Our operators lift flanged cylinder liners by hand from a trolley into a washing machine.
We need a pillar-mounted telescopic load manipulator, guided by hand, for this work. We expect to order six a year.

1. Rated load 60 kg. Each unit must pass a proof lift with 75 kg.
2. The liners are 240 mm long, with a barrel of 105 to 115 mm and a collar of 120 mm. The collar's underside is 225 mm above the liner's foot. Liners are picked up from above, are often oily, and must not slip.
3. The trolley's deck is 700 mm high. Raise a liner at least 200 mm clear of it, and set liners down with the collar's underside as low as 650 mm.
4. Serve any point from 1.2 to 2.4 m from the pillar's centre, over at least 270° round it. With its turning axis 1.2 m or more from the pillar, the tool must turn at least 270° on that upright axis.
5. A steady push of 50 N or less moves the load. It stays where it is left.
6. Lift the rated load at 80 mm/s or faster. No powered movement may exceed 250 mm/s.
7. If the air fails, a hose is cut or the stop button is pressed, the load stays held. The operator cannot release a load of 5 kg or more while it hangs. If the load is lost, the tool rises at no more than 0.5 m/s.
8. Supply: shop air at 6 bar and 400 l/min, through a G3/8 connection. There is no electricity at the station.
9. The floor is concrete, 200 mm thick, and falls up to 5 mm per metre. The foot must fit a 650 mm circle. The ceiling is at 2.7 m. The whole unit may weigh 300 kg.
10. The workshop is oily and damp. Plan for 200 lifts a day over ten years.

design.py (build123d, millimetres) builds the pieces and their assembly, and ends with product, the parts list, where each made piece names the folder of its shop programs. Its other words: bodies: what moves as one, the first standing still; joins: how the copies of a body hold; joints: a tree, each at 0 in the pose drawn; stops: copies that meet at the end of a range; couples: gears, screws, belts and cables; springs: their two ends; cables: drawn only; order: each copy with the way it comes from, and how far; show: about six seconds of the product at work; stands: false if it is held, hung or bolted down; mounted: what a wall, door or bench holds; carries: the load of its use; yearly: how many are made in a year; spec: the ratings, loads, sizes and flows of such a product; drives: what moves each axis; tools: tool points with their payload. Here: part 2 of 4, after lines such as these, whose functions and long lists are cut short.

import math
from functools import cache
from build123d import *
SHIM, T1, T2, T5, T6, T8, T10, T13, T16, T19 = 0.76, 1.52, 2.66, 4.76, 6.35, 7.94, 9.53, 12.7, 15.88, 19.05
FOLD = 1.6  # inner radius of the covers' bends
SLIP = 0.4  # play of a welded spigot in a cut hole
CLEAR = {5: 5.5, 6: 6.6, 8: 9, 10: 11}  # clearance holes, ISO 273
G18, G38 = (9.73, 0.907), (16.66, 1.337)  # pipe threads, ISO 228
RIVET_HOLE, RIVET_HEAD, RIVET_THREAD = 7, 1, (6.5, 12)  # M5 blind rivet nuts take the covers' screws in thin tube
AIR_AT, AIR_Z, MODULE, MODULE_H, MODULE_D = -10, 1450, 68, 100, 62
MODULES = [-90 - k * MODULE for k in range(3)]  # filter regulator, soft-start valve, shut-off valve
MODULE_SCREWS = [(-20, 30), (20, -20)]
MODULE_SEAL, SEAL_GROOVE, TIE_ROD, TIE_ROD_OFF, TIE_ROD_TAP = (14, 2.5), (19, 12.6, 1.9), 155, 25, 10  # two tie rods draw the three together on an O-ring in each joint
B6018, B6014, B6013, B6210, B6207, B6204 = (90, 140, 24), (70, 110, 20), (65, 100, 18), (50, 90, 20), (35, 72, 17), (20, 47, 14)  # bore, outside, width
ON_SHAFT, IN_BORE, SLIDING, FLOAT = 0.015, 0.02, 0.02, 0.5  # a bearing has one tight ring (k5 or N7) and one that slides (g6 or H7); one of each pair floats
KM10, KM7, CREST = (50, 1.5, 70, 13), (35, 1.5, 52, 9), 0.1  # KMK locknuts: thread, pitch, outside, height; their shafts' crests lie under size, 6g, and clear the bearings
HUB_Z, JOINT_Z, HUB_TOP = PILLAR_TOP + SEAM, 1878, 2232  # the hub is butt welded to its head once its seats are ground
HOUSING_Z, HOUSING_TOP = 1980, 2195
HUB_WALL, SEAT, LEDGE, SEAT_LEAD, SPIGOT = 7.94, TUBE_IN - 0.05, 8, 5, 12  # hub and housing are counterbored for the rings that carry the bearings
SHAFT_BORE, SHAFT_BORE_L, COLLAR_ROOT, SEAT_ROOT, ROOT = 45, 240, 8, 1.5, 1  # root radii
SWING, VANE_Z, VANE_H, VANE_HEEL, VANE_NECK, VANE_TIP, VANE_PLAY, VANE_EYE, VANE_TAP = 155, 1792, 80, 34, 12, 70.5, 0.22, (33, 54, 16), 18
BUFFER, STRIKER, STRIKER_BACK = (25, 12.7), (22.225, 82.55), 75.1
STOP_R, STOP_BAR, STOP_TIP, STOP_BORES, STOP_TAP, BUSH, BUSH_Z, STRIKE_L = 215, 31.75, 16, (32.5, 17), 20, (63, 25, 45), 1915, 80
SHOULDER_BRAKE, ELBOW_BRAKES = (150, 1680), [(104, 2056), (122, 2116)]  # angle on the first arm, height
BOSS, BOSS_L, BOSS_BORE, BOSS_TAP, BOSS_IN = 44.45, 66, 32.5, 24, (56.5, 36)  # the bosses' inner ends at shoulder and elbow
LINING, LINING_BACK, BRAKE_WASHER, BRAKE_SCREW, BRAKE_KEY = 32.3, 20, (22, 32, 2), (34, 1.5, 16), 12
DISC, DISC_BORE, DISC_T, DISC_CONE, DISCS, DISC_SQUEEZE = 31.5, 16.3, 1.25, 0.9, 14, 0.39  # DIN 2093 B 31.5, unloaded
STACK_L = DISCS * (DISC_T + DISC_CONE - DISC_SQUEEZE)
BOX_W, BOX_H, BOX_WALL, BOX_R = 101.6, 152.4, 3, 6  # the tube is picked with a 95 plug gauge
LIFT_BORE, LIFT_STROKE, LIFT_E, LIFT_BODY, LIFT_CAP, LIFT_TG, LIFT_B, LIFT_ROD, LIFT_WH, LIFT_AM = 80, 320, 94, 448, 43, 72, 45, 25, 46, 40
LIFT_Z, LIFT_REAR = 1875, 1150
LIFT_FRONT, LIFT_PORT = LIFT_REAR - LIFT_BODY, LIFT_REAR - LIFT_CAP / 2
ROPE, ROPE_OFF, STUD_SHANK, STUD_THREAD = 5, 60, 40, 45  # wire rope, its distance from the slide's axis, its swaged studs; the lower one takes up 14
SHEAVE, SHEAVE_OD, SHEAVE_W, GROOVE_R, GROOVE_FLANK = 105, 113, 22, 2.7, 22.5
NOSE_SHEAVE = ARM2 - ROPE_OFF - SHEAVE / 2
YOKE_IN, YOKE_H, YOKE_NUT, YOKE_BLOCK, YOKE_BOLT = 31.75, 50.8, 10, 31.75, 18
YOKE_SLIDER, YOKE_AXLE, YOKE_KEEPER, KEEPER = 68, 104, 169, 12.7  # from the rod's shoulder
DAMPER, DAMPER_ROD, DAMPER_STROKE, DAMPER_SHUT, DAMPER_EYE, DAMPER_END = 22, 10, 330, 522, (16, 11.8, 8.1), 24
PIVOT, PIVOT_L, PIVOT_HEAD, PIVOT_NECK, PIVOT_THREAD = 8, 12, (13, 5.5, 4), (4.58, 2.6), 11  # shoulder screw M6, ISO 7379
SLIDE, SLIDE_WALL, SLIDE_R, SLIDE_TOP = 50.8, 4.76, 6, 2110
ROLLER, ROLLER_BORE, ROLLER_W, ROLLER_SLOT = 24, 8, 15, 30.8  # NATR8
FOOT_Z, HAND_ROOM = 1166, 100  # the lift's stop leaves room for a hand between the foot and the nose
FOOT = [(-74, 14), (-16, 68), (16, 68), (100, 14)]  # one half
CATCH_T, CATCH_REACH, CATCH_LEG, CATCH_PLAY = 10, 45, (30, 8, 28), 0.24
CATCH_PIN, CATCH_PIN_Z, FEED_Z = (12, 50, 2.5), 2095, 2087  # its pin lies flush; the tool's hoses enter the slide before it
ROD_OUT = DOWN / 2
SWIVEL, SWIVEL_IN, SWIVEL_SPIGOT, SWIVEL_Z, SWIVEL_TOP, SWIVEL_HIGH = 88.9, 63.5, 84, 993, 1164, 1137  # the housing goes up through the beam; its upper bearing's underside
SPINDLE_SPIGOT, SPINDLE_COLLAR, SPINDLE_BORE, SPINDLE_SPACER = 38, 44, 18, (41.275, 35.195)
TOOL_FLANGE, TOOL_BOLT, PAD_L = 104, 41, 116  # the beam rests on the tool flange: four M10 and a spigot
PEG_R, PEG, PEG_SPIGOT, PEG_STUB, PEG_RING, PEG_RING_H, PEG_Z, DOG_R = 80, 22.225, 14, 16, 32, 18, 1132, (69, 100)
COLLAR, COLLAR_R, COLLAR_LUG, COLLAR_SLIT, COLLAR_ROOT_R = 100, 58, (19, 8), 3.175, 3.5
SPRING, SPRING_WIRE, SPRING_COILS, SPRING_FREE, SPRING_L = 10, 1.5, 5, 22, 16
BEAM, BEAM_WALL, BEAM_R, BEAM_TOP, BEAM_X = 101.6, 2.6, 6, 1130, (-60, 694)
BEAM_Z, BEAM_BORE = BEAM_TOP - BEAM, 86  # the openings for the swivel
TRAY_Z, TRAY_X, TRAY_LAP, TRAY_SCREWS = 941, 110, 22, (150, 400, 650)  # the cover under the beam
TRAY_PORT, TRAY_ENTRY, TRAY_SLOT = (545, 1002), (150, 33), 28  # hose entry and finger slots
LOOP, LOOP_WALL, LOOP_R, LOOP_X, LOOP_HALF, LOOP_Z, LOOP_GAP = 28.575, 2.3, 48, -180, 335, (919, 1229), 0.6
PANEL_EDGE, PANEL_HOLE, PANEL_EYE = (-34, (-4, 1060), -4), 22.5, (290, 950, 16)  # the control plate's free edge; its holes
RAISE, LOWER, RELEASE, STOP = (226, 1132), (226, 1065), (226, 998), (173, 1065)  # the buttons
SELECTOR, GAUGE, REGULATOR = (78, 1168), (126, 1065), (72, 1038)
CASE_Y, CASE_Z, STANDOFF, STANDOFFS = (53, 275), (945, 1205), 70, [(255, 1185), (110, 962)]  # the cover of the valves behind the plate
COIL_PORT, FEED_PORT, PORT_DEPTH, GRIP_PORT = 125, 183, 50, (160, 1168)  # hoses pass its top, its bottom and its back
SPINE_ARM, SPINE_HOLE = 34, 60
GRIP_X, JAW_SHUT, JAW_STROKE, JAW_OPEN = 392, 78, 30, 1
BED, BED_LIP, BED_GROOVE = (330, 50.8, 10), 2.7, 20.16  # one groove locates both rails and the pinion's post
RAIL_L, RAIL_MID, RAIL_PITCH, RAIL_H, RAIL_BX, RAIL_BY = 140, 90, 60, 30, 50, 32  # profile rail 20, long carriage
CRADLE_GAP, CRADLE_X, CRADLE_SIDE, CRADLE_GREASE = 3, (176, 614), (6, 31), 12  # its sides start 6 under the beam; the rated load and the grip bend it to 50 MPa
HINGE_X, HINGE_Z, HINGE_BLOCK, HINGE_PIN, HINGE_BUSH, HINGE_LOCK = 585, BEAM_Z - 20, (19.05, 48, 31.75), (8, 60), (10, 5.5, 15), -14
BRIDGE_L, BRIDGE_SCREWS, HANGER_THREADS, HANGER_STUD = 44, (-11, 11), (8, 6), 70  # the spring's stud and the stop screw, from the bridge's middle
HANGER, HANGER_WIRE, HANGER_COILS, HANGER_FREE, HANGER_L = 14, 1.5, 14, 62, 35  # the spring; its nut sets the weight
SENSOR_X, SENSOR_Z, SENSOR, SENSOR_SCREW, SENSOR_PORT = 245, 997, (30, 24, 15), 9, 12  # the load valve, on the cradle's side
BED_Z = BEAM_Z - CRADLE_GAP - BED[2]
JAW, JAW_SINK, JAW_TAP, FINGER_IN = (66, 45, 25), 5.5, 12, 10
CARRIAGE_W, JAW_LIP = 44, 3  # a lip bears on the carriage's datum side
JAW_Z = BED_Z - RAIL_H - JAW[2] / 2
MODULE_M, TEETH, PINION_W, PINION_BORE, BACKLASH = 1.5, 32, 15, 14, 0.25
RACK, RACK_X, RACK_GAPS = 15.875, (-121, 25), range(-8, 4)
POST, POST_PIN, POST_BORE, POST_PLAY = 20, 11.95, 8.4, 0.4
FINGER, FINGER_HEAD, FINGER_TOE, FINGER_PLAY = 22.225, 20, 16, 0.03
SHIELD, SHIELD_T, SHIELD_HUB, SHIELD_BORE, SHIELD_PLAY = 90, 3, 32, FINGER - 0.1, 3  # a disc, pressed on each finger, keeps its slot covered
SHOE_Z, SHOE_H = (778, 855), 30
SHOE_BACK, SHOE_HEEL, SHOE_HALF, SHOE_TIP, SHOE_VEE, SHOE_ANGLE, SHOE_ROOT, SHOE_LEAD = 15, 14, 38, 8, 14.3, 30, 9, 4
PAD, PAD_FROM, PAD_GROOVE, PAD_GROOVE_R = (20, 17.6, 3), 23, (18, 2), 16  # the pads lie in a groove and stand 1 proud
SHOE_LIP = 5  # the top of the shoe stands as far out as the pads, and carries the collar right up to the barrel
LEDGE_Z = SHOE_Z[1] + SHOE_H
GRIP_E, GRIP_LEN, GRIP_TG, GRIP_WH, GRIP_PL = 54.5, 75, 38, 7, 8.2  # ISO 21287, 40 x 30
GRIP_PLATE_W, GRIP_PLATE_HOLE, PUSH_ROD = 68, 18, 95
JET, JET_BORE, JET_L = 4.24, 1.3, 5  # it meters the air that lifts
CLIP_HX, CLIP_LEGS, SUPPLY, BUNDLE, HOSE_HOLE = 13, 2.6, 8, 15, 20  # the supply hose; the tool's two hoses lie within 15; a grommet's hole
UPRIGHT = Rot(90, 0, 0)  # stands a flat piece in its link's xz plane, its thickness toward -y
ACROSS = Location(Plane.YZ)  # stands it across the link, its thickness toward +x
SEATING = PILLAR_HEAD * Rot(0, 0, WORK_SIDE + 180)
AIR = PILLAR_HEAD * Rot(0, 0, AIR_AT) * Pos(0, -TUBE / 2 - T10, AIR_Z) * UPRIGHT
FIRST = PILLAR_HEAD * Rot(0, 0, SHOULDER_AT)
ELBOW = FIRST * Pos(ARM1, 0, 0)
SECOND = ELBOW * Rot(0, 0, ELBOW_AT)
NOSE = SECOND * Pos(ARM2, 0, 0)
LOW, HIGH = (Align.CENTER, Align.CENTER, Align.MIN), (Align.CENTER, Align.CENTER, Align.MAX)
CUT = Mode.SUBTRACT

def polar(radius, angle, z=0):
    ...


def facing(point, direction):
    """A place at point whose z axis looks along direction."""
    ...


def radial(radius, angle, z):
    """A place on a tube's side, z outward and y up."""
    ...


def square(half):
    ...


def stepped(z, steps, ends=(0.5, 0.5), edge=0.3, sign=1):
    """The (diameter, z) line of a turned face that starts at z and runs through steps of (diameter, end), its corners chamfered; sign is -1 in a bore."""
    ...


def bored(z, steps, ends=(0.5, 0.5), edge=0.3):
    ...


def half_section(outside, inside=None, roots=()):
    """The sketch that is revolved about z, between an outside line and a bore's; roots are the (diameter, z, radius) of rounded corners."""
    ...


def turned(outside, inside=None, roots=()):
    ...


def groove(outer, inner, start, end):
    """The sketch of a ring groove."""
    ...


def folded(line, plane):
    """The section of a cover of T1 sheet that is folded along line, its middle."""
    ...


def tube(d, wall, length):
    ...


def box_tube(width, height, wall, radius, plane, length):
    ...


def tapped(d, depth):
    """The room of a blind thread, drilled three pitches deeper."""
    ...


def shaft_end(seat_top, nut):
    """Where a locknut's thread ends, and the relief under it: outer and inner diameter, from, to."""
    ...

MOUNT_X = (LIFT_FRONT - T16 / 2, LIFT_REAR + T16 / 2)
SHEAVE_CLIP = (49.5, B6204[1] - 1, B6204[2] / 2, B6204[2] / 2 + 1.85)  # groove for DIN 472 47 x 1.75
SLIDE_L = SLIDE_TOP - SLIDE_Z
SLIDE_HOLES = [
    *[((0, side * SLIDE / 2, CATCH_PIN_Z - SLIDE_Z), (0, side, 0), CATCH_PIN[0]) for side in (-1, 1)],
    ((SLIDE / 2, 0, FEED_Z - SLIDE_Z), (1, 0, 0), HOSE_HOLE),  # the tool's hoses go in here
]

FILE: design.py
def make_slide_tube():
    with BuildPart() as slide:
        add(box_tube(SLIDE, SLIDE, SLIDE_WALL, SLIDE_R, Plane.XY, SLIDE_L))
        for point, out, d in SLIDE_HOLES:
            with Locations(facing(point, out)):
                Cylinder(d / 2, 3 * SLIDE_WALL, mode=CUT)
    return slide.part


CATCH_FORK = SLIDE - 2 * (SLIDE_WALL + CATCH_PLAY)


def catch_outline():
    with BuildSketch(mode=Mode.PRIVATE) as outline:
        with Locations((-SLIDE / 2, 0)):
            RectangleRounded(SLIDE / 2 + CATCH_REACH, SLIDE, SLIDE_R, align=(Align.MIN, Align.CENTER))
    return outline.sketch


def make_slide_catch():
    """It rests on the tube's end, z = 0, and overhangs at the front only; the hoses pass between its legs."""
    with BuildPart() as catch:
        extrude(catch_outline(), amount=CATCH_T)
        with GridLocations(0, CATCH_FORK - CATCH_LEG[1], 1, 2):
            Box(*CATCH_LEG, align=HIGH)
        with Locations(Pos(0, 0, CATCH_PIN_Z - SLIDE_TOP) * UPRIGHT):
            Hole(CATCH_PIN[0] / 2)
    return catch.part


FOOT_THREADS = [(0, COLLAR_R)]


def make_slide_foot():
    with BuildPart() as foot:
        with BuildSketch() as outline:
            Polygon(*[(x, -y) for x, y in FOOT], *FOOT[::-1], align=None)
            fillet(outline.vertices(), 8)
        extrude(amount=T13)
        Hole((SPINDLE_SPIGOT + SLIP) / 2)
        with Locations((-ROPE_OFF, 0)):
            Hole(CLEAR[8] / 2)
        with Locations((PEG_R, 0)):
            Hole((PEG_SPIGOT + SLIP) / 2)
        with Locations(FOOT_THREADS):
            Hole(6 / 2)
    return foot.part


PEG_LINE = stepped(0, [(PEG_STUB, PEG_RING_H), (PEG, FOOT_Z - PEG_Z), (PEG_SPIGOT, FOOT_Z + T13 - 4 - PEG_Z)])


def make_swivel_post():
    return turned(PEG_LINE)


def collar_outline():
    width, end = COLLAR_LUG
    with BuildSketch(mode=Mode.PRIVATE) as outline:
        Circle(COLLAR / 2)
        RectangleRounded(width, 2 * (COLLAR_R + end), 2)
        fillet([v for v in outline.vertices() if abs(abs(v.X) - width / 2) < 0.01 and abs(v.Y) < COLLAR / 2], COLLAR_ROOT_R)
    return outline.sketch


def make_swivel_collar():
    with BuildPart() as collar:
        extrude(collar_outline(), amount=T13)
        Hole(SWIVEL_SPIGOT / 2)
        Box(COLLAR_SLIT, COLLAR, T13, align=(Align.CENTER, Align.MAX, Align.MIN), mode=CUT)
        with Locations((0, COLLAR_R)):
            Hole(CLEAR[6] / 2)
        with Locations(facing((0, -COLLAR_R, T13 / 2), (1, 0, 0))):
            Hole(CLEAR[5] / 2)
    return collar.part


def make_swivel_spring():
    with BuildPart() as spring:
        add(tube(SPRING, SPRING_WIRE, SPRING_L))
    return spring.part


SPINDLE_Z = FOOT_Z + T13 - 4  # its top end; it is drawn with the thread up
SPINDLE_HIGH = SPINDLE_Z - SWIVEL_HIGH - B6207[2]
SPINDLE_L, SPINDLE_RELIEF = shaft_end(SPINDLE_Z - SWIVEL_Z, KM7)
SPINDLE_LINES = (
    stepped(0, [(SPINDLE_SPIGOT, SPINDLE_Z - FOOT_Z), (SPINDLE_COLLAR, SPINDLE_HIGH), (B6207[0] - SLIDING, SPINDLE_Z - SWIVEL_Z), (KM7[0] - CREST, SPINDLE_L)], (0.5, 1.2)),
    bored(0, [(SPINDLE_BORE, SPINDLE_L)], (1.5, 1.5)),
)
SPINDLE_ROOTS = [(B6207[0] - SLIDING, SPINDLE_HIGH, ROOT)]
SPACER_L = SWIVEL_HIGH - SWIVEL_Z - B6207[2]
SWIVEL_SPACER = stepped(0, [(SPINDLE_SPACER[0], SPACER_L)]), bored(0, [(SPINDLE_SPACER[1], SPACER_L)])


def make_spindle():
    with BuildPart() as spindle:
        add(turned(*SPINDLE_LINES, SPINDLE_ROOTS))
        revolve(groove(*SPINDLE_RELIEF), Axis.Z, mode=CUT)
    return spindle.part


def make_swivel_spacer():
    return turned(*SWIVEL_SPACER)


SWIVEL_L, TOOL_FLANGE_Z = SWIVEL_TOP - SWIVEL_Z, BEAM_Z - 2 * T13
SWIVEL_SEATS = (B6207[1] - IN_BORE, B6207[1] + SLIDING)  # the lower bearing is tight and carries the tool, the upper one floats
SWIVEL_LINES = (
    stepped(0, [(SWIVEL, TOOL_FLANGE_Z - SWIVEL_Z), (SWIVEL_SPIGOT, SWIVEL_L)], (1, 1)),
    bored(0, [(SWIVEL_SEATS[0], B6207[2]), (SWIVEL_IN, SWIVEL_HIGH - FLOAT - SWIVEL_Z), (SWIVEL_SEATS[1], SWIVEL_L)], (1, 1)),
)


def make_swivel_housing():
    return turned(*SWIVEL_LINES)


def tool_plate(length, width, hole):
    with BuildPart() as plate:
        with BuildSketch():
            RectangleRounded(length, width, 6)
        extrude(amount=T13)
        Hole((SWIVEL_SPIGOT + SLIP) / 2)
        with Locations(square(TOOL_BOLT)):
            Hole(hole / 2)
    return plate.part


def make_tool_flange():
    return tool_plate(TOOL_FLANGE, TOOL_FLANGE, CLEAR[10])


# ================================================================ tool
def make_beam_pad():
    return tool_plate(PAD_L, BEAM, 10)


TRAY_SCREW_Z = BEAM_Z + TRAY_LAP - 9
BEAM_HOLES = [
    *[((x, side * BEAM / 2, TRAY_SCREW_Z - BEAM_Z - BEAM / 2), (0, side, 0), RIVET_HOLE) for x in TRAY_SCREWS for side in (-1, 1)],
    *[((x, y, -BEAM / 2), (0, 0, -1), 10.2) for x, y in square(TOOL_BOLT)],  # they clear the tap behind the pad
]


def make_beam():
    with BuildPart() as beam:
        add(box_tube(BEAM, BEAM, BEAM_WALL, BEAM_R, Plane.YZ.offset(BEAM_X[0]), BEAM_X[1] - BEAM_X[0]))
        Hole(BEAM_BORE / 2)
        for point, out, d in BEAM_HOLES:
            with Locations(facing(point, out)):
                Cylinder(d / 2, 4 * BEAM_WALL, mode=CUT)
    return beam.part


def make_beam_heel():
    with BuildPart() as heel:
        with BuildSketch():
            RectangleRounded(BEAM, BEAM, BEAM_R)
        extrude(amount=T5)
    return heel.part


def make_beam_tip():
    with BuildPart() as tip:
        with BuildSketch():
            RectangleRounded(BEAM, BEAM_TOP - TRAY_Z, BEAM_R, align=(Align.CENTER, Align.MIN))
        extrude(amount=T2)
    return tip.part


LOOP_MID, LOOP_HIGH = sum(LOOP_Z) / 2, LOOP_Z[1] - LOOP_Z[0]
LOOP_JOINT = 160  # the ends are butt welded in the lower bar, under the control plate


def make_loop_handle():
    half = LOOP_HIGH / 2
    with BuildPart() as loop:
        with BuildLine() as path:
            FilletPolyline((LOOP_JOINT + LOOP_GAP, -half), (LOOP_HALF, -half), (LOOP_HALF, half), (-LOOP_HALF, half), (-LOOP_HALF, -half), (LOOP_JOINT, -half), radius=LOOP_R)
        with BuildSketch(Plane((LOOP_JOINT + LOOP_GAP, -half, 0), z_dir=(1, 0, 0))):
            Circle(LOOP / 2)
            Circle(LOOP / 2 - LOOP_WALL, mode=CUT)
        sweep(path=path.wire())
    return loop.part


def make_spine():
    """Carries the loop on the beam's heel; x = 0 is the loop's plane."""
    heel, half = BEAM_X[0] - T5 - LOOP_X, LOOP_HIGH / 2
    low, high = BEAM_Z - LOOP_MID, BEAM_TOP - LOOP_MID
    step = [(-r - LOOP_X, PEG_Z + PEG_RING_H - LOOP_MID) for r in DOG_R]
    with BuildPart() as spine:
        with BuildSketch():
            Polygon((T2 / 2, -half), (SPINE_ARM, -half), (heel, low), (heel, high), *step, (SPINE_ARM, half), (T2 / 2, half), align=None)
            with GridLocations(0, LOOP_HIGH, 1, 2):
                Circle(LOOP / 2, mode=CUT)
            with Locations((heel / 2, 0)):
                Circle(SPINE_HOLE / 2, mode=CUT)
        extrude(amount=T8)
    return spine.part


def on_panel(point):
    return (point[0], point[1] - LOOP_MID)


def make_control_plate():
    half, left = (LOOP_HIGH - LOOP) / 2, LOOP_HALF - LOOP / 2
    with BuildPart() as plate:
        with BuildSketch() as outline:
            Polygon((PANEL_EDGE[2], -half), (left, -half), (left, half), (PANEL_EDGE[0], half), on_panel(PANEL_EDGE[1]), align=None)
            fillet(outline.vertices().group_by(Axis.X)[-1], LOOP_R - LOOP / 2)
            with Locations([on_panel(p) for p in (RAISE, LOWER, RELEASE, STOP, SELECTOR, REGULATOR)]):
                Circle(PANEL_HOLE / 2, mode=CUT)  # IEC 60947-5-1, 22 mm
            with Locations(on_panel(GAUGE)):
                Circle(10.5 / 2, mode=CUT)
            with Locations([on_panel(p) for p in STANDOFFS]):
                Circle(CLEAR[5] / 2, mode=CUT)
            with Locations(on_panel(PANEL_EYE)):
                Circle(PANEL_EYE[2] / 2, mode=CUT)
        extrude(amount=T2)
    return plate.part


CASE_MID = (sum(CASE_Y) / 2, sum(CASE_Z) / 2)
CASE_W, CASE_H, CASE_D, CASE_RELIEF = CASE_Y[1] - CASE_Y[0], CASE_Z[1] - CASE_Z[0], STANDOFF + T1, 1.5
CASE_FLAT = [size - 2 * (T1 + FOLD + CASE_RELIEF) for size in (CASE_W, CASE_H)]  # lengths of the flanges


def on_case(point):
    """The cover is drawn lying on its back, so it is seen from the other side."""
    return (CASE_MID[0] - point[0], point[1] - CASE_MID[1])


WALL_PORTS = [(CASE_MID[0] - COIL_PORT, 1), (CASE_MID[0] - FEED_PORT, -1)]
CASE_PORTS = [*[facing((x, side * CASE_H / 2, CASE_D - PORT_DEPTH), (0, side, 0)) for x, side in WALL_PORTS], facing((*on_case(GRIP_PORT), 0), (0, 0, -1))]


def make_valve_cover():
    with BuildPart() as cover:
        for size, plane, length in ((CASE_W, Plane.XZ, CASE_FLAT[1]), (CASE_H, Plane.YZ, CASE_FLAT[0])):
            half = (size - T1) / 2
            extrude(folded([(-half, CASE_D), (-half, T1 / 2), (half, T1 / 2), (half, CASE_D)], plane), amount=length / 2, both=True)
        with Locations([on_case(p) for p in STANDOFFS]):
            Hole(CLEAR[5] / 2)
        with Locations(CASE_PORTS):
            Cylinder(HOSE_HOLE / 2, 4 * T1, mode=CUT)
    return cover.part


TRAY_W, TRAY_H, TRAY_L = BEAM + 2 * (RIVET_HEAD + T1), BEAM_Z + TRAY_LAP - TRAY_Z, BEAM_X[1] - 0.5 - TRAY_X
TRAY_BACK = -T1 / 2 - FOLD - CASE_RELIEF
TRAY_END = [(TRAY_BACK, BEAM_Z - 1 - TRAY_Z), (TRAY_BACK, T1 / 2), (TRAY_L, T1 / 2)]  # its end is folded up to the beam
TRAY_END_W = TRAY_W - 2 * (T1 + FOLD + CASE_RELIEF)
TRAY_SLOTS = [(GRIP_X - TRAY_X + side * (JAW_SHUT - FINGER_IN + JAW_STROKE / 2), 0) for side in (-1, 1)]


def make_gripper_cover():
    half = (TRAY_W - T1) / 2
    with BuildPart() as cover:
        extrude(folded([(-half, TRAY_H), (-half, T1 / 2), (half, T1 / 2), (half, TRAY_H)], Plane.YZ), amount=TRAY_L)
        extrude(folded(TRAY_END, Plane.XZ), amount=TRAY_END_W / 2, both=True)
        with BuildSketch():
            with Locations(TRAY_SLOTS):
                SlotCenterToCenter(JAW_STROKE, TRAY_SLOT)
            with Locations((TRAY_ENTRY[0] - TRAY_X, TRAY_ENTRY[1])):
                Circle(HOSE_HOLE / 2)
        extrude(amount=T1, mode=CUT)
        with Locations([Pos(x - TRAY_X, 0, TRAY_SCREW_Z - TRAY_Z) * UPRIGHT for x in TRAY_SCREWS]):
            Hole(CLEAR[5] / 2)
        with Locations(Pos(TRAY_PORT[0] - TRAY_X, half, TRAY_PORT[1] - TRAY_Z) * UPRIGHT):
            Cylinder(HOSE_HOLE / 2, 4 * T1, mode=CUT)  # for greasing the outer carriage
    return cover.part


RAIL_HOLES = [side * (RAIL_MID + k * RAIL_PITCH) for side in (-1, 1) for k in (-1, 0, 1)]


def make_rail_bed():
    with BuildPart() as bed:
        with Locations((0, 0, -BED_LIP)):
            Box(*BED[:2], BED[2] + BED_LIP, align=LOW)
        Box(BED[0], BED_GROOVE, BED_LIP, align=HIGH, mode=CUT)
        Hole(8 / 2)
        with Locations([(x, 0) for x in RAIL_HOLES]):
            Hole(5 / 2)
    return bed.part


CRADLE_TOP, CRADLE_OUT = BEAM_Z - CRADLE_SIDE[0], BED[1] / 2 + T5
BRIDGE_X, BRIDGE_Z, BRIDGE_POINTS = CRADLE_X[0] + BRIDGE_L / 2, BEAM_Z - T13 - T10, [(x, 0) for x in BRIDGE_SCREWS]
SENSOR_POINTS = [(SENSOR_X + side * SENSOR_SCREW - HINGE_X, SENSOR_Z - HINGE_Z) for side in (-1, 1)]


def make_cradle_side():
    """The hinge's pin is its z axis."""
    with BuildPart() as side:
        with BuildSketch():
            with Locations((CRADLE_X[0] - HINGE_X, CRADLE_TOP - HINGE_Z)):
                Rectangle(CRADLE_X[1] - T6 - CRADLE_X[0], CRADLE_SIDE[1], align=(Align.MIN, Align.MAX))
            with Locations((TRAY_PORT[0] - HINGE_X, TRAY_PORT[1] - HINGE_Z)):
                Circle(CRADLE_GREASE / 2, mode=CUT)
        extrude(amount=T5)
        Hole(HINGE_BUSH[0] / 2)
        with Locations(SENSOR_POINTS):
            Hole(4 / 2)
    return side.part


def make_cradle_bridge():
    with BuildPart() as bridge:
        Box(BRIDGE_L, BED[1], T10, align=LOW)
        with Locations(BRIDGE_POINTS):
            Hole(CLEAR[8] / 2)
    return bridge.part


def make_grip_plate():
    with BuildPart() as plate:
        with BuildSketch():
            with Locations((0, -GRIP_E / 2)):
                RectangleRounded(GRIP_PLATE_W, CRADLE_TOP - JAW_Z + GRIP_E / 2, 3, align=(Align.CENTER, Align.MIN))
            Circle(GRIP_PLATE_HOLE / 2, mode=CUT)
            with Locations(square(GRIP_TG / 2)):
                Circle(CLEAR[6] / 2, mode=CUT)
        extrude(amount=T6)
    return plate.part


HINGE_DOWN = BEAM_Z - HINGE_Z


def make_hinge_block():
    """It hangs from z = 0."""
    with BuildPart() as block:
        Box(*HINGE_BLOCK, align=HIGH)
        with Locations(Pos(0, 0, -HINGE_DOWN) * UPRIGHT):
            Hole(HINGE_PIN[0] / 2)
        with Locations((0, HINGE_LOCK, -HINGE_DOWN)):
            Cylinder(5 / 2, HINGE_BLOCK[2], align=HIGH, mode=CUT)
    return block.part


def make_hanger_pad():
    with BuildPart() as pad:
        with BuildSketch():
            RectangleRounded(BRIDGE_L, HINGE_BLOCK[1], 3)
        extrude(amount=T13)
        for point, d in zip(BRIDGE_POINTS, HANGER_THREADS):
            with Locations(point):
                Hole(d / 2)
    return pad.part


def make_cradle_spring():
    with BuildPart() as spring:
        add(tube(HANGER, HANGER_WIRE, HANGER_L))
    return spring.part


JAW_SIDE = -CARRIAGE_W / 2 - JAW_LIP


def make_jaw():
    """Lies on its carriage; +x points away from the pinion."""
    length, width, height = JAW
    with BuildPart() as jaw:
        with BuildSketch(Plane.YZ):
            Polygon((JAW_SIDE, -JAW_LIP), (-CARRIAGE_W / 2, -JAW_LIP), (-CARRIAGE_W / 2, 0), (width / 2, 0), (width / 2, height), (JAW_SIDE, height), align=None)
        extrude(amount=length / 2, both=True)
        with Locations((0, 0, height)):
            with GridLocations(RAIL_BX, RAIL_BY, 2, 2):
                CounterBoreHole(CLEAR[5] / 2, 10 / 2, JAW_SINK)
        with Locations((-FINGER_IN, 0)):
            Hole(FINGER_HEAD / 2)
        with Locations(facing((-FINGER_IN, width / 2, height / 2), (0, 1, 0))):
            Cylinder(CLEAR[6] / 2, width / 2, align=HIGH, mode=CUT)
        with Locations(facing((FINGER_IN, width / 2, height / 2), (0, 1, 0))):
            add(tapped(6, JAW_TAP - 1), mode=CUT)
        with Locations(facing((length / 2, 0, height / 2), (1, 0, 0))):
            add(tapped(8, JAW_TAP), mode=CUT)
    return jaw.part


PITCH_R, TOOTH = MODULE_M * TEETH / 2, math.pi * MODULE_M
RACK_TIP = PITCH_R - MODULE_M
RACK_MID = -JAW_SHUT - JAW_OPEN  # a gap stands at the pinion
PRESSURE = math.radians(20)


def make_rack():
    """Its pitch line is the x axis and its teeth point to -y."""
    with BuildPart() as rack:
        with BuildSketch():
            with Locations((RACK_X[0], -MODULE_M)):
                Rectangle(RACK_X[1] - RACK_X[0], RACK, align=Align.MIN)
            with Locations([(RACK_MID + k * TOOTH, 0) for k in RACK_GAPS]):
                mouth, root = (TOOTH / 4 + depth * math.tan(PRESSURE) for depth in (MODULE_M, -1.25 * MODULE_M))
                Polygon((-mouth, -MODULE_M), (mouth, -MODULE_M), (root, 1.25 * MODULE_M), (-root, 1.25 * MODULE_M), align=None, mode=CUT)
        extrude(amount=RACK / 2, both=True)
        with Locations([Pos(side * FINGER_IN, 0, 0) * UPRIGHT for side in (-1, 1)]):
            Hole(CLEAR[6] / 2)
    return rack.part


PINION_LINES = stepped(0, [(2 * (PITCH_R + MODULE_M), PINION_W)], (0.3, 0.3)), bored(0, [(PINION_BORE, PINION_W)])


def make_pinion():
    base, root, tip = PITCH_R * math.cos(PRESSURE), PITCH_R - 1.25 * MODULE_M, PITCH_R + MODULE_M + 0.2

    def flank(radius, side):
        roll = math.acos(min(base / radius, 1))
        half = (TOOTH + 2 * BACKLASH) / 4 / PITCH_R + math.tan(roll) - roll - math.tan(PRESSURE) + PRESSURE
        return polar(radius, side * math.degrees(half))[:2]

    radii = [base + (tip - base) * k / 5 for k in range(6)]
    with BuildSketch() as gap:
        with BuildLine():
            for side in (-1, 1):
                Spline([flank(r, side) for r in radii])
            Line(flank(tip, -1), flank(tip, 1))
            Polyline(flank(base, -1), (root, 0.7 * flank(root, -1)[1]), (root, 0.7 * flank(root, 1)[1]), flank(base, 1))
        make_face()
    with BuildPart() as pinion:
        revolve(half_section(*PINION_LINES), Axis.Z)
        with BuildSketch():
            with PolarLocations(0, TEETH, 180 / TEETH):
                add(gap.sketch)
        extrude(amount=PINION_W, mode=CUT)
    return pinion.part


POST_SHOULDER = BED_Z - JAW_Z - (PINION_W + POST_PLAY) / 2
POST_L = POST_SHOULDER + PINION_W + POST_PLAY
POST_LINES = stepped(0, [(POST, POST_SHOULDER), (POST_PIN, POST_L)], (0.5, 0.3)), [(POST_BORE, 0), (POST_BORE, POST_L)]


def make_pinion_post():
    return turned(*POST_LINES)


FINGER_Z = SHOE_Z[0] + 1
FINGER_L = JAW_Z + JAW[2] / 2 - 1 - FINGER_Z
FINGER_LINE = stepped(0, [(FINGER_TOE - FINGER_PLAY, LEDGE_Z - FINGER_Z), (FINGER, JAW_Z - JAW[2] / 2 - FINGER_Z), (FINGER_HEAD - FINGER_PLAY, FINGER_L)], (1, 1))
FINGER_HOLES = [((0, -FINGER_HEAD / 2, JAW_Z - FINGER_Z), (0, -1, 0)), *[((FINGER_TOE / 2, 0, z + SHOE_H / 2 - FINGER_Z), (1, 0, 0)) for z in SHOE_Z]]


def make_finger():
    with BuildPart() as finger:
        revolve(half_section(FINGER_LINE), Axis.Z)
        with Locations([facing(*hole) for hole in FINGER_HOLES]):
            Hole(6 / 2)
    return finger.part


SHIELD_Z = TRAY_Z + T1 + SHIELD_PLAY
SHIELD_H = JAW_Z - JAW[2] / 2 - SHIELD_Z
SHIELD_LINES = stepped(0, [(SHIELD, SHIELD_T), (SHIELD_HUB, SHIELD_H)]), bored(0, [(SHIELD_BORE, SHIELD_H)])


def make_finger_shield():
    return turned(*SHIELD_LINES)


SHOE_SLOPE = math.tan(math.radians(SHOE_ANGLE))
SHOE_NOSE, PAD_VEE = SHOE_VEE + SHOE_HALF * SHOE_SLOPE, SHOE_VEE - PAD_GROOVE[1] / math.cos(math.radians(SHOE_ANGLE))
LIP_VEE = SHOE_VEE + (PAD[2] - PAD_GROOVE[1]) / math.cos(math.radians(SHOE_ANGLE))


def vee(apex, root):
    """The room inside a vee that opens toward +x."""
    half = 2 * SHOE_HALF
    with BuildSketch(mode=Mode.PRIVATE) as room:
        Polygon((apex, 0), (apex + half * SHOE_SLOPE, -half), (apex + half * SHOE_SLOPE, half), align=None)
        fillet(room.vertices().sort_by(Axis.X)[0], root)
    return room.sketch


def shoe_outline(apex=SHOE_VEE):
    """The finger stands at the origin."""
    half = [(-SHOE_BACK, SHOE_HEEL), (SHOE_NOSE - SHOE_TIP, SHOE_HALF), (SHOE_NOSE, SHOE_HALF)]
    with BuildSketch(mode=Mode.PRIVATE) as outline:
        Polygon(*[(x, -y) for x, y in half], *half[::-1], align=None)
        fillet(outline.vertices().group_by(Axis.X)[0], 8)
        add(vee(apex, SHOE_ROOT), mode=CUT)
    return outline.sketch


def make_shoe():
    """The vee centres the liner; its chamfered sole leads it over the collar."""
    with BuildPart() as shoe:
        extrude(shoe_outline(), amount=SHOE_H - SHOE_LIP)
        extrude(Pos(0, 0, SHOE_H - SHOE_LIP) * shoe_outline(LIP_VEE), amount=SHOE_LIP)
        extrude(vee(SHOE_VEE - SHOE_LEAD / math.cos(math.radians(SHOE_ANGLE)), SHOE_ROOT + SHOE_LEAD), amount=SHOE_LEAD + 1, taper=45, mode=CUT)
        extrude(Pos(0, 0, SHOE_H / 2) * vee(PAD_VEE, PAD_GROOVE_R), amount=PAD_GROOVE[0] / 2, both=True, mode=CUT)
        Hole(FINGER_TOE / 2)
        with Locations(facing((-SHOE_BACK, 0, SHOE_H / 2), (-1, 0, 0))):
            Cylinder(CLEAR[6] / 2, SHOE_BACK, align=HIGH, mode=CUT)
    return shoe.part


def make_shoe_pad():
    with BuildPart() as pad:
        with BuildSketch():
            RectangleRounded(*PAD[:2], 1)
        extrude(amount=PAD[2])
    return pad.part


# ================================================================ standard parts
HEADS = {  # across, high, key
    "ISO4762": {4: (7, 4, 3), 5: (8.5, 5, 4), 6: (10, 6, 5), 8: (13, 8, 6), 10: (16, 10, 8)},
    "ISO7380": {3: (5.7, 1.65, 2), 5: (9.5, 2.75, 3), 6: (10.5, 3.3, 4), 8: (14, 4.4, 5), 10: (17.5, 5.5, 6)},
    "ISO4026": {5: (5, 0, 2.5), 16: (16, 0, 8)},
}
NUTS = {"ISO4032 M16": (16, 24, 14.8), "ISO4035 M8": (8, 13, 4), "ISO4035 M20x1.5": (20, 30, 10), "ISO7040 M5": (5, 8, 4.7), "ISO7040 M8": (8, 13, 6.8)}
WASHERS = {"ISO7089 M16": (17, 30, 3), "ISO7089 M8": (8.4, 16, 1.6), "ISO7089 M6": (6.4, 12, 1.6), "ISO7089 M5": (5.3, 10, 1), "ISO7089 M3": (3.2, 7, 0.5)}
BUSH_WASHER = (10.5, 30, 2.5)


def washer(bore, outer, high):
    with BuildPart() as part:
        add(tube(outer, (outer - bore) / 2, high))
    return part.part


def hexagon(across, z=0):
    with BuildSketch(Plane.XY.offset(z), mode=Mode.PRIVATE) as sketch:
        RegularPolygon(across / 2, 6, major_radius=False)
    return sketch.sketch


@cache
def standard(name):
    """A screw, stud, nut, washer, pin or O-ring by the name of its standard."""
    kind, size = name.split()
    with BuildPart() as part:
        if name in NUTS:
            d, across, high = NUTS[name]
            extrude(hexagon(across), amount=high)
            revolve(half_section(stepped(0, [(1.16 * across, high)], (0.08 * across,) * 2)), Axis.Z, mode=Mode.INTERSECT)
            if kind == "ISO7040":
                Cylinder(0.45 * across, high + 0.3 * d, align=LOW)
            Hole(d / 2)
        elif name in WASHERS:
            add(washer(*WASHERS[name]))
        elif kind == "ORING":
            bore, cord = map(float, size.split("x"))
            Torus((bore + cord) / 2, cord / 2)
        elif kind == "ISO2338":
            d, length = map(int, size.split("x"))
            revolve(half_section(stepped(0, [(d, length)], (0.1 * d,) * 2)), Axis.Z)
        else:
            d, length = map(int, size[1:].split("x"))
            across, high, key = HEADS.get(kind, {}).get(d, (d, 0, 0))
            line = [(d - 1.2, -length), (d, 0.6 - length), (d, 0)]
            if kind == "ISO4762":
                line += [(across, 0), (across, 0.9 * high), (across - 0.2 * high, high)]
            if kind == "ISO7380":
                line += [(across, 0), (across, 0.15 * high), (0.9 * across, 0.4 * high), (0.68 * across, 0.78 * high), (0.42 * across, high)]
            revolve(half_section(line), Axis.Z)
            if key:
                extrude(hexagon(key, high), amount=-0.55 * (high or key), mode=CUT)
    return part.part


def ball_track(bearing, play=0):
    bore, outer, width = bearing
    with BuildSketch(Plane.XZ, mode=Mode.PRIVATE) as track:
        with Locations(((bore + outer) / 4, width / 2)):
            Circle(0.14 * (outer - bore) + play)
    return track.sketch


def inner_ring(bearing, edge=ROOT):
    bore, outer, width = bearing
    with BuildPart() as ring:
        revolve(half_section([(bore + 0.32 * (outer - bore), z) for z in (0, width)], bored(0, [(bore, width)], (edge, edge))), Axis.Z)
        revolve(ball_track(bearing, 0.06), Axis.Z, mode=CUT)
    return ring.part


def outer_ring(bearing):
    """With its row of balls and both seals."""
    bore, outer, width = bearing
    seal, land = bore + 0.32 * (outer - bore) + 0.1, outer - 0.24 * (outer - bore)
    with BuildPart() as ring:
        revolve(half_section(stepped(0, [(outer, width)], (1, 1)), [(land, 0), (land, 0.5), (seal, 0.5), (seal, width - 0.5), (land, width - 0.5), (land, width)]), Axis.Z)
        revolve(ball_track(bearing), Axis.Z)
    return ring.part


def locknut(size):
    d, _, outer, high = size
    with BuildPart() as nut:
        revolve(half_section([(outer - 8, 0), (outer, 2.5), (outer, high)], bored(0, [(d, high)])), Axis.Z)
        with PolarLocations(outer / 2, 4):
            Box(5, 6, high, align=LOW, mode=CUT)
    return nut.part


def shaft_circlip(seat, thick, wide, lug, gap, eye):
    inner = seat[1] / 2
    with BuildPart() as ring:
        with BuildSketch():
            with Locations((0, 0.2 * wide)):
                Circle(inner + 0.8 * wide)
            with Locations((0, -0.6 * inner)):
                Rectangle(gap + 2 * lug, inner + lug, align=(Align.CENTER, Align.MAX))
            Circle(inner + lug, mode=Mode.INTERSECT)
            Circle(inner, mode=CUT)
            Rectangle(gap, 3 * inner, align=(Align.CENTER, Align.MAX), mode=CUT)
            with Locations([(side * (gap + lug) / 2, -inner - 0.35 * lug) for side in (-1, 1)]):
                Circle(eye / 2, mode=CUT)
        extrude(amount=thick)
    return ring.part


def make_sheave_circlip():
    outer, wide, gap = SHEAVE_CLIP[0] / 2, 4.4, 7.3
    with BuildPart() as ring:
        with BuildSketch():
            Circle(outer)
            with Locations((0, -0.2 * wide)):
                Circle(outer - 0.8 * wide, mode=CUT)
            with Locations((0, 3.6 - outer)):
                Rectangle(gap + 10, 6.4)
            Circle(outer, mode=Mode.INTERSECT)
            Rectangle(gap, 2 * outer, align=(Align.CENTER, Align.MAX), mode=CUT)
            with Locations([(side * (gap / 2 + 2.5), 4.6 - outer) for side in (-1, 1)]):
                Circle(1.25, mode=CUT)
        extrude(amount=1.75)
    return ring.part


def make_brake_spring():
    """Squeezed as it is fitted; the outer edges of its end discs bear on washers."""
    cone, land = DISC_CONE - DISC_SQUEEZE, 0.6
    with BuildPart() as stack:
        add(washer(DISC_BORE, DISC, STACK_L))
        with BuildSketch(Plane.XZ):
            for k in range(DISCS + 1):
                mouth, heel, z = *((DISC / 2, DISC_BORE / 2 + land) if k % 2 else (DISC_BORE / 2, DISC / 2 - land)), k * STACK_L / DISCS
                Polygon((mouth, z - cone), (heel, z), (mouth, z + cone), align=None)
        revolve(axis=Axis.Z, mode=CUT)
    return stack.part


def make_rivet_nut():
    """Drawn before its neck is folded behind the wall."""
    neck, end = RIVET_THREAD
    return turned([(6.1, -end), (6.9, 0.4 - end), (6.9, 0), (10, 0), (10, RIVET_HEAD)], [(5, -end), (5, -neck), (5.6, -neck), (5.6, RIVET_HEAD)])


def spring_pin(d, length, wall):
    """Drawn as its hole squeezes it."""
    with BuildPart() as pin:
        revolve(half_section(stepped(-length, [(d + 0.06, 0)], (0.1 * d,) * 2), [(d - 2 * wall, -length), (d - 2 * wall, 0)]), Axis.Z)
        Box(d, 0.1 * d, length, align=(Align.MIN, Align.CENTER, Align.MAX), mode=CUT)
    return pin.part


def make_swivel_buffer():
    return turned(stepped(0, [(PEG_RING, PEG_RING_H)]), [(PEG_STUB + 0.05, 0), (PEG_STUB + 0.05, PEG_RING_H)])


def make_swing_buffer():
    with BuildPart() as pad:
        Box(VANE_H, *BUFFER, align=LOW)
    return pad.part


def make_elbow_buffer():
    return turned(stepped(0, [(BUSH[0], BUSH[2])], (1, 1)), [(BUSH[1], 0), (BUSH[1], BUSH[2])])


def make_standoff():
    with BuildPart() as standoff:
        extrude(hexagon(8), amount=STANDOFF)
        with Locations((0, 0, 0), (0, 0, STANDOFF)):
            Cylinder(5 / 2, 24, mode=CUT)
    return standoff.part


def grommet(hole, bore, panel, blind=False):
    """Its coned lip is pushed through the hole; the panel's outer face is z = 0."""
    outside = [(hole - 1, -panel - 3), (hole + 2.4, -panel), (hole, -panel), (hole, 0), (hole + 5, 0), (hole + 5, 1), (hole + 3, 2)]
    return turned(outside, [(bore, -panel - 3), (bore, 1), (0, 1), (0, 2)] if blind else [(bore, -panel - 3), (bore, 2)])


def hose_clip(d):
    """A nylon P-clip: its screw is the z axis, and the hose runs along y at -x."""
    with BuildPart() as clip:
        with BuildSketch(Plane.XZ):
            with Locations((-CLIP_HX, 0)):
                Rectangle(CLIP_HX + 5, CLIP_LEGS, align=Align.MIN)
            with Locations((-CLIP_HX, d / 2 + 1.2)):
                Circle(d / 2 + 1.2)
                Circle(d / 2, mode=CUT)
        extrude(amount=5, both=True)
        Hole(4.4 / 2)
    return clip.part


def make_rope_stud():
    return turned(stepped(0, [(8, STUD_THREAD), (9, STUD_THREAD + STUD_SHANK)], (0.6, 1), 0), [(0, 0), (0, STUD_THREAD + 4), (ROPE, STUD_THREAD + 4), (ROPE, STUD_THREAD + STUD_SHANK)])


def make_shoulder_screw():
    """Its shoulder's end is z = 0."""
    (neck, neck_l), (head, high, key) = PIVOT_NECK, PIVOT_HEAD
    with BuildPart() as screw:
        add(turned(stepped(-PIVOT_THREAD, [(6, -neck_l), (neck, 0), (PIVOT, PIVOT_L), (head, PIVOT_L + high)], (0.6, 0.5), 0)))
        extrude(hexagon(key, PIVOT_L + high), amount=-0.6 * high, mode=CUT)
    return screw.part


def damper_half(outside, inside=None):
    """It stands on its eye, whose axis is y."""
    across, wide, bore = DAMPER_EYE
    with BuildPart() as half:
        add(turned(stepped(bore / 2, outside), inside))
        with Locations(UPRIGHT):
            Cylinder(across / 2, wide)
            Hole(bore / 2)
    return half.part


DAMPER_BORE, DAMPER_GLAND = DAMPER - 3, DAMPER_SHUT - DAMPER_END - 10


def make_damper():
    floor, guide = DAMPER_END + 4, DAMPER_GLAND - 18
    bore = [(0, DAMPER_EYE[2] / 2), (0, floor), (DAMPER_BORE, floor), (DAMPER_BORE, guide), (DAMPER_ROD + 0.1, guide), (DAMPER_ROD + 0.1, DAMPER_GLAND)]
    return damper_half([(DAMPER_ROD, DAMPER_END), (DAMPER, DAMPER_GLAND)], bore)


def make_damper_rod():
    piston = DAMPER_SHUT - DAMPER_GLAND + 18 + DAMPER_STROKE
    return damper_half([(DAMPER_ROD, piston), (DAMPER_BORE - 0.1, piston + 15)])


def make_hinge_bush():
    """Its flange stands on z = 0; drawn as its hole squeezes it."""
    outer, length, flange = HINGE_BUSH
    return turned(stepped(1 - length, [(outer + 0.04, 0), (flange, 1)], (0.3, 0.1), 0), [(HINGE_PIN[0] + 0.05, z) for z in (1 - length, 1)])

def make_roller_core():
    half = ROLLER_W / 2
    return turned([(19, -half), (19, 0.45 - half), (12, 0.45 - half), (12, half - 0.45), (19, half - 0.45), (19, half)], [(ROLLER_BORE, -half), (ROLLER_BORE, half)])


def make_roller():
    half = ROLLER_W / 2 - 0.5
    return turned(stepped(-half, [(ROLLER, half)]), [(12.06, -half), (12.06, half)])


def make_pinion_bush():
    return turned(stepped(0, [(PINION_BORE + 0.05, PINION_W)], (0.3, 0.3)), [(12, 0), (12, PINION_W)])


def rail_bar(length, play):
    w, n, h = 10 + play, 7.3 + play, 17.5
    with BuildPart(mode=Mode.PRIVATE) as bar:
        with BuildSketch(Plane.YZ):
            Polygon((0, -play), (w, -play), (w, h * 0.45), (n, h * 0.58), (n, h * 0.68), (w, h * 0.8), (w, h * 0.95 + play), (w - h * 0.05, h + play), (0, h + play), align=None)
            mirror(about=Plane.YZ)
        extrude(amount=length / 2, both=True)
    return bar.part


def make_rail():
    with BuildPart() as rail:
        add(rail_bar(RAIL_L, 0))
        with Locations((0, 0, 17.5)):
            with GridLocations(RAIL_PITCH, 1, 3, 1):
                CounterBoreHole(6 / 2, 9.5 / 2, 8.5)
    return rail.part


def make_carriage():
    with BuildPart() as carriage:
        with Locations((0, 0, 4.6)):
            Box(65.2, CARRIAGE_W, RAIL_H - 4.6, align=LOW)
            Box(92.2, 42.7, 24, align=LOW)
        add(rail_bar(100, 0.15), mode=CUT)
        with Locations((0, 0, RAIL_H)):
            with GridLocations(RAIL_BX, RAIL_BY, 2, 2):
                Cylinder(5 / 2, 6, align=HIGH, mode=CUT)
    return carriage.part


# ================================================================ air parts
LIFT_PORTS = [facing((0, LIFT_E / 2, z), (0, 1, 0)) for z in (-LIFT_CAP / 2, LIFT_CAP / 2 - LIFT_BODY)]
GRIP_PORTS = [facing((0, -GRIP_E / 2, z), (0, -1, 0)) for z in (GRIP_PL, GRIP_LEN - GRIP_PL)]


def make_lift_cylinder():
    with BuildPart() as body:
        with Locations((0, 0, -LIFT_CAP / 2), (0, 0, LIFT_CAP / 2 - LIFT_BODY)):
            Box(LIFT_E, LIFT_E, LIFT_CAP)
        fillet(body.edges().filter_by(Axis.Z), LIFT_E * 0.1)
        with BuildSketch(Plane.XY.offset(-LIFT_CAP)):
            RectangleRounded(LIFT_E - 3, LIFT_E - 3, LIFT_E * 0.12)
            with PolarLocations(LIFT_E / 2 - 1.5, 4):
                Rectangle(6, 5.2, mode=CUT)  # sensor slots
        extrude(amount=2 * LIFT_CAP - LIFT_BODY)
        Cylinder(LIFT_B / 2, 34.2, align=LOW)
        Cylinder(LIFT_B / 2, LIFT_BODY + 4, align=HIGH)
        with Locations((0, 0, -LIFT_BODY / 2)):
            Cylinder(LIFT_BORE / 2, LIFT_BODY - 2 * LIFT_CAP, mode=CUT)
        Cylinder(LIFT_ROD / 2 + 0.1, 2 * LIFT_CAP + 2, mode=CUT)
        with Locations([(x, y, z) for x, y in square(LIFT_TG / 2) for z in (0, -LIFT_BODY)]):
            Cylinder(10 / 2, 32, mode=CUT)
        with Locations(LIFT_PORTS):
            Cylinder(G38[0] / 2, 20, mode=CUT)
    return body.part


def make_lift_rod():
    start = LIFT_CAP - LIFT_BODY
    return turned(stepped(start, [(LIFT_BORE - 0.2, -LIFT_CAP - LIFT_STROKE), (LIFT_ROD, LIFT_WH), (20, LIFT_WH + LIFT_AM)], (0.5, 1)))


def make_grip_cylinder():
    cap = 2 * GRIP_PL
    with BuildPart() as body:
        for z, side, height in ((0, GRIP_E, cap), (cap, GRIP_E - 0.6, GRIP_LEN - 2 * cap), (GRIP_LEN - cap, GRIP_E, cap)):
            with BuildSketch(Plane.XY.offset(z)):
                RectangleRounded(side, side, 0.1 * GRIP_E)
            extrude(amount=height)
        with Locations([(x, y, z) for x, y in square(GRIP_TG / 2) for z in (0, GRIP_LEN)]):
            Cylinder(6 / 2, 24, mode=CUT)
        with Locations(GRIP_PORTS):
            Cylinder(G18[0] / 2, 15, mode=CUT)
        with Locations((0, 0, cap)):
            Cylinder(40 / 2, GRIP_LEN - 2 * cap, align=LOW, mode=CUT)
            Cylinder(12.2 / 2, GRIP_LEN, align=LOW, mode=CUT)
    return body.part


def make_grip_rod():
    cap, top = 2 * GRIP_PL, GRIP_LEN + GRIP_WH
    with BuildPart() as rod:
        revolve(half_section(stepped(cap, [(39.8, GRIP_LEN - cap - JAW_STROKE), (12, top)])), Axis.Z)
        with Locations((0, 0, top)):
            Cylinder(8 / 2, 14, align=HIGH, mode=CUT)
            with GridLocations(20, 0, 2, 1):
                Box(10, 12, GRIP_WH - 1, align=HIGH, mode=CUT)
    return rod.part


def push_in(tube_d, high=5):
    """The collar of a push-in port that stands on z = 0."""
    with BuildPart(mode=Mode.PRIVATE) as port:
        add(tube(tube_d + 5, 2.4, high))
    return port.part


ELL_H, LONG_ELL_H, COLLET, TWIN = 14, 22, 15, 6.2
STRAIGHT = {10: (16.8, 21, 24, 7.5), 8: (13.8, 18.5, 21, 6)}  # by tube: the body's diameter and height, the collar's height, the bore


def banjo(high, mouths, body=6.2):
    """A G1/8 push-in fitting that swivels on its stem; each mouth is (heading, offset, tube) and reaches COLLET + tube from it."""
    with BuildPart() as fitting:
        extrude(hexagon(13), amount=5)
        Cylinder(G18[0] / 2, 6, align=HIGH)
        Cylinder(body, high + 6.4, align=LOW)
        for heading, offset, d in mouths:
            with Locations(Rot(0, 0, heading) * facing((COLLET + d, offset, high), (1, 0, 0))):
                Cylinder(d / 2 + 3, COLLET + d, align=HIGH)
                Cylinder(d / 2 + 0.1, COLLET, align=HIGH, mode=CUT)
        Cylinder(4.2 / 2, 2 * high, mode=CUT)
    return fitting.part


TWIN_MOUTHS = [(0, -TWIN, 6), (0, TWIN, 6)]


def air_fitting(tube_d):
    body, high, collar, bore = STRAIGHT[tube_d]
    with BuildPart() as fitting:
        revolve(half_section(stepped(-8, [(G38[0], 0), (body, high), (body - 2.8, collar)], (0.8, 0.3), 0)), Axis.Z)
        extrude(hexagon(20), amount=6)
        Hole(bore / 2)
        with Locations((0, 0, collar - high)):
            Cylinder(tube_d / 2 + 0.1, high, align=LOW, mode=CUT)
    return fitting.part


def make_raise_jet():
    return turned(stepped(0, [(JET, JET_L)], (0.1, 0.3)), [(JET_BORE, 0), (JET_BORE, JET_L)])


def make_breather():
    with BuildPart() as breather:
        revolve(half_section([(G38[0], -8), (G38[0], 4), (15, 4), (11, 10)]), Axis.Z)
        extrude(hexagon(20), amount=4)
    return breather.part


ADAPTER_L, LOCK_SIDE, LOCK_REACH, LOCK_L = 52, 26, 21, 52


def make_port_adapter():
    with BuildPart() as adapter:
        revolve(half_section(stepped(-9, [(G38[0], 0), (21, ADAPTER_L)], (0.8, 0))), Axis.Z)
        extrude(hexagon(22, ADAPTER_L), amount=-20)
        with Locations((0, 0, ADAPTER_L)):
            Cylinder(G38[0] / 2, 10, align=HIGH, mode=CUT)
        Hole(9 / 2)
    return adapter.part


def make_lock_valve():
    with BuildPart() as valve:
        revolve(half_section(stepped(-9, [(G38[0], 0), (21, 9), (26, LOCK_L - 5)], (0.8, 2))), Axis.Z)
        extrude(hexagon(22), amount=8)
        with Locations(facing((0, 0, LOCK_SIDE), (1, 0, 0))):
            add(push_in(8, LOCK_REACH))
            Cylinder(5, LOCK_REACH, align=HIGH)  # the throttle's screw
        with Locations((0, 0, LOCK_L - 5)):
            add(push_in(6))
    return valve.part


SENSOR_PORTS = [facing((side * SENSOR[0] / 2, SENSOR_PORT, SENSOR[2] / 2), (side, 0, 0)) for side in (1, -1)]  # inlet, outlet


def make_load_valve():
    """Its back is z = 0. The beam holds its plunger 1.5 in, and it shuts 1 further out."""
    reach = BEAM_Z - SENSOR_Z
    with BuildPart() as valve:
        with BuildSketch():
            with Locations((0, -5.5)):
                RectangleRounded(*SENSOR[:2], 2, align=(Align.CENTER, Align.MIN))
            with GridLocations(2 * SENSOR_SCREW, 0, 2, 1):
                SlotOverall(7, 4.4, rotation=90, mode=CUT)
        extrude(amount=SENSOR[2])
        with Locations(facing((0, 0, SENSOR[2] / 2), (0, 1, 0))):
            Cylinder(8 / 2, reach - 5, align=LOW)
            Cylinder(4 / 2, reach, align=LOW)
        with Locations(SENSOR_PORTS):
            add(push_in(6))
    return valve.part


AIR_LINE, BOWL, BOWL_NECK, BOWL_L = 5, 48, 55, 112


def air_module():
    """One of the service unit's bodies; its back is z = 0, and the air runs along x."""
    with BuildPart(mode=Mode.PRIVATE) as body:
        Box(MODULE, MODULE_H, MODULE_D, align=LOW)
        fillet(body.edges().filter_by(Axis.X).group_by(Axis.Z)[-1], 14)
        chamfer(body.faces().filter_by(Axis.X).edges(), 1.5)
        with Locations(MODULE_SCREWS):
            Cylinder(5 / 2, 10, align=LOW, mode=CUT)
    return body.part


def air_bore(start, end):
    with BuildPart(mode=Mode.PRIVATE) as bore:
        with BuildSketch(Plane.YZ.offset(start)):
            with Locations((AIR_LINE, MODULE_D / 2)):
                Circle(10 / 2)
        extrude(amount=end - start)
    return bore.part


MODULE_TOP, MODULE_FOOT = (facing((0, side * MODULE_H / 2, MODULE_D / 2), (0, side, 0)) for side in (1, -1))
INLET, OUTLET = (facing((side * MODULE / 2, AIR_LINE, MODULE_D / 2), (side, 0, 0)) for side in (-1, 1))
TIE_RODS = [facing((-MODULE / 2, AIR_LINE + side * TIE_ROD_OFF, MODULE_D / 2), (-1, 0, 0)) for side in (-1, 1)]


def valve_module():
    """The air and both tie rods pass through it, and its outlet has the groove for an O-ring."""
    outer, inner, deep = SEAL_GROOVE
    with BuildPart(mode=Mode.PRIVATE) as body:
        add(air_module())
        add(air_bore(-MODULE / 2, MODULE / 2), mode=CUT)
        with Locations(TIE_RODS):
            Hole(CLEAR[5] / 2)
        with Locations(OUTLET * Pos(0, 0, -deep)):
            add(tube(outer, (outer - inner) / 2, deep), mode=CUT)
    return body.part


def make_filter_regulator():
    with BuildPart() as body:
        add(air_module())
        with Locations(MODULE_TOP):
            Cone(24, 21, 42, align=LOW)  # its knob
        with Locations(MODULE_FOOT):
            add(tube(BOWL + 8, 4, BOWL_NECK))
        add(air_bore(-MODULE / 2, 0), mode=CUT)
        with Locations(TIE_RODS):
            Cylinder(5 / 2, TIE_ROD_TAP + 2, align=HIGH, mode=CUT)
        with Locations((0, AIR_LINE, 0)):
            Cylinder(G38[0] / 2, 10, align=LOW, mode=CUT)
            Cylinder(10 / 2, MODULE_D / 2 + 5, align=LOW, mode=CUT)
        with Locations((0, AIR_LINE, MODULE_D)):
            Cylinder(G18[0] / 2, 12, align=HIGH, mode=CUT)
    return body.part


def make_filter_bowl():
    end = BOWL_NECK + BOWL_L
    return turned([(BOWL, 0), (BOWL, end - 8), (BOWL - 14, end), (12, end), (12, end + 12)], [(BOWL - 6, 0), (BOWL - 6, end - 10), (BOWL - 18, end - 3), (0, end - 3), (0, end + 12)])


def make_soft_start_valve():
    with BuildPart() as body:
        add(valve_module())
        with Locations(MODULE_TOP):
            Cylinder(15, 12, align=LOW)
    return body.part


def make_shut_off_valve():
    with BuildPart() as body:
        add(valve_module())
        with Locations(MODULE_TOP):
            Cylinder(22, 10, align=LOW)
            Box(42, 12, 26, align=LOW)  # its lockable knob
        with Locations(INLET):
            Cylinder(G38[0] / 2, 10, align=HIGH, mode=CUT)
    return body.part


DIAL_Z = 29


def make_gauge():
    with BuildPart() as gauge:
        revolve(half_section(stepped(8, [(37, DIAL_Z - 1), (39, DIAL_Z + 5)], (2, 0.8))), Axis.Z)
        Box(14, 14, 8, align=LOW)
        Cylinder(G18[0] / 2, 9, align=HIGH)
        with Locations((0, 0, DIAL_Z)):
            Cylinder(17, 5, align=LOW, mode=CUT)
            Cylinder(2, 2, align=LOW)
            with Locations(Pos(0, 0, 1.2) * Rot(0, 0, 60)):
                Box(14, 1.2, 0.6, align=(Align.MIN, Align.CENTER, Align.MIN))  # the pointer
    return gauge.part


def make_gauge_dial():
    with BuildPart() as dial:
        with BuildSketch(Plane.XY.offset(DIAL_Z)):
            Circle(17)
            Circle(2, mode=CUT)
            with PolarLocations(14.4, 11, -45, 270, endpoint=True):
                Rectangle(2.4, 0.5, mode=CUT)
        extrude(amount=0.5)
    return dial.part


GAUGE_WAY = 20


def make_gauge_fitting():
    with BuildPart() as fitting:
        extrude(hexagon(14), amount=11)
        Cylinder(5.5, GAUGE_WAY, align=LOW)
        with Locations(facing((0, 0, GAUGE_WAY), (1, 0, 0))):
            Cylinder(6, 2 * (COLLET + 6))
            Hole(6.2 / 2)
        Cylinder(4.2 / 2, GAUGE_WAY, align=LOW, mode=CUT)
        Cylinder(G18[0] / 2, 9, align=LOW, mode=CUT)
    return fitting.part


def panel_head(top):
    """The bezel of a 22 mm panel valve, from the plate's front face."""
    with BuildPart(mode=Mode.PRIVATE) as head:
        revolve(half_section(stepped(-11, [(22, 0), (29.5, 9), (21, top)], (0.6, 1), 0.8)), Axis.Z)
    return head.part


def make_button():
    with BuildPart() as button:
        add(panel_head(13))
    return button.part


def make_selector():
    with BuildPart() as selector:
        add(panel_head(16))
        with BuildSketch(Plane.XY.offset(12)):
            with Locations((0, -8)):
                SlotOverall(56, 9, rotation=84)
        extrude(amount=14)
    return selector.part


VALVE, VALVE_PORT, REGULATOR_BODY = (40, 30, 34), 10, 34
VALVE_PORTS = [Pos(side * VALVE_PORT, 0, VALVE[2]) for side in (-1, 1)]


def make_panel_valve():
    with BuildPart() as valve:
        Box(*VALVE, align=LOW)
        fillet(valve.edges().filter_by(Axis.Z), 3)
        Cylinder(22 / 2, 10, align=LOW, mode=CUT)
        with Locations(VALVE_PORTS):
            Cylinder(G18[0] / 2, 8, align=HIGH, mode=CUT)
    return valve.part


def make_load_regulator():
    """Its neck and knob pass through the plate from behind."""
    with BuildPart() as body:
        Box(REGULATOR_BODY, REGULATOR_BODY, VALVE[2], align=LOW)
        fillet(body.edges().filter_by(Axis.Z), 5)
        revolve(half_section(stepped(-44, [(17, -16), (20, 0)], (2, 0))), Axis.Z)
        with Locations(VALVE_PORTS):
            Cylinder(G18[0] / 2, 8, align=HIGH, mode=CUT)
    return body.part


# ================================================================ where every copy stands
FLIP = Rot(180, 0, 0)
SIDES = (1, -1)


def up(frame, z):
    return frame * Pos(0, 0, z)


def flank(frame, x, y, z):
    """On a link's side at y, its z axis outward."""
    return frame * Location(Plane((x, y, z), x_dir=(0, 0, -1), z_dir=(0, y, 0)))


def front(point):
    return PANEL * Pos(on_panel(point)) * Rot(0, 180, 0)


def behind(point):
    return PANEL * Pos(*on_panel(point), T2)


AIR_UNITS = [AIR * Pos(x, 0, T5) for x in MODULES]
BRAKES = [FIRST * radial(BOSS_IN[0], *SHOULDER_BRAKE), *[ELBOW * radial(BOSS_IN[1], *brake) for brake in ELBOW_BRAKES]]
LININGS, STACK_AT = [up(brake, LINING_BACK) * Rot(0, 180, 0) for brake in BRAKES], LINING_BACK + BRAKE_WASHER[2]
VANE, STOP_POST = up(SEATING, VANE_Z), ELBOW * Pos(-STOP_R, 0, BUSH_Z)
CAPS = [up(FIRST, HUB_TOP - SPIGOT), up(ELBOW, HOUSING_TOP - SPIGOT) * Rot(0, 0, 180)]
LIFTER = SECOND * Location(Plane((LIFT_FRONT, 0, LIFT_Z), x_dir=(0, 1, 0), z_dir=(-1, 0, 0)))
YOKE = SECOND * Pos(LIFT_FRONT - LIFT_WH - ROD_OUT, 0, LIFT_Z) * Rot(0, 0, 180)
YOKE_HEAD = YOKE * Location(Plane((YOKE_NUT, 0, 0), x_dir=(0, 0, 1), z_dir=(1, 0, 0)))
MOUNTS = [SECOND * Pos(x - T16 / 2, 0, LIFT_Z) * ACROSS for x in MOUNT_X]
YOKE_OUT, DAMPER_Y = YOKE_IN / 2 + T6, (YOKE_IN + PIVOT_L) / 2
YOKE_BOLTS = [(YOKE_NUT + YOKE_BLOCK / 2, YOKE_BOLT), (YOKE_NUT + YOKE_BLOCK / 2, -YOKE_BOLT), (YOKE_KEEPER, 0)]
SHEAVES = [YOKE * Pos(YOKE_AXLE, 0, 0) * UPRIGHT, SECOND * Pos(NOSE_SHEAVE, 0, LIFT_Z) * UPRIGHT]
ROPE_ENDS = [SECOND * facing((LIFT_FRONT - 1.5, 0, LIFT_Z - SHEAVE / 2), (-1, 0, 0)), NOSE * Pos(-ROPE_OFF, 0, FOOT_Z - 14)]
CHEEK_OUT = BOX_W / 2 + T5
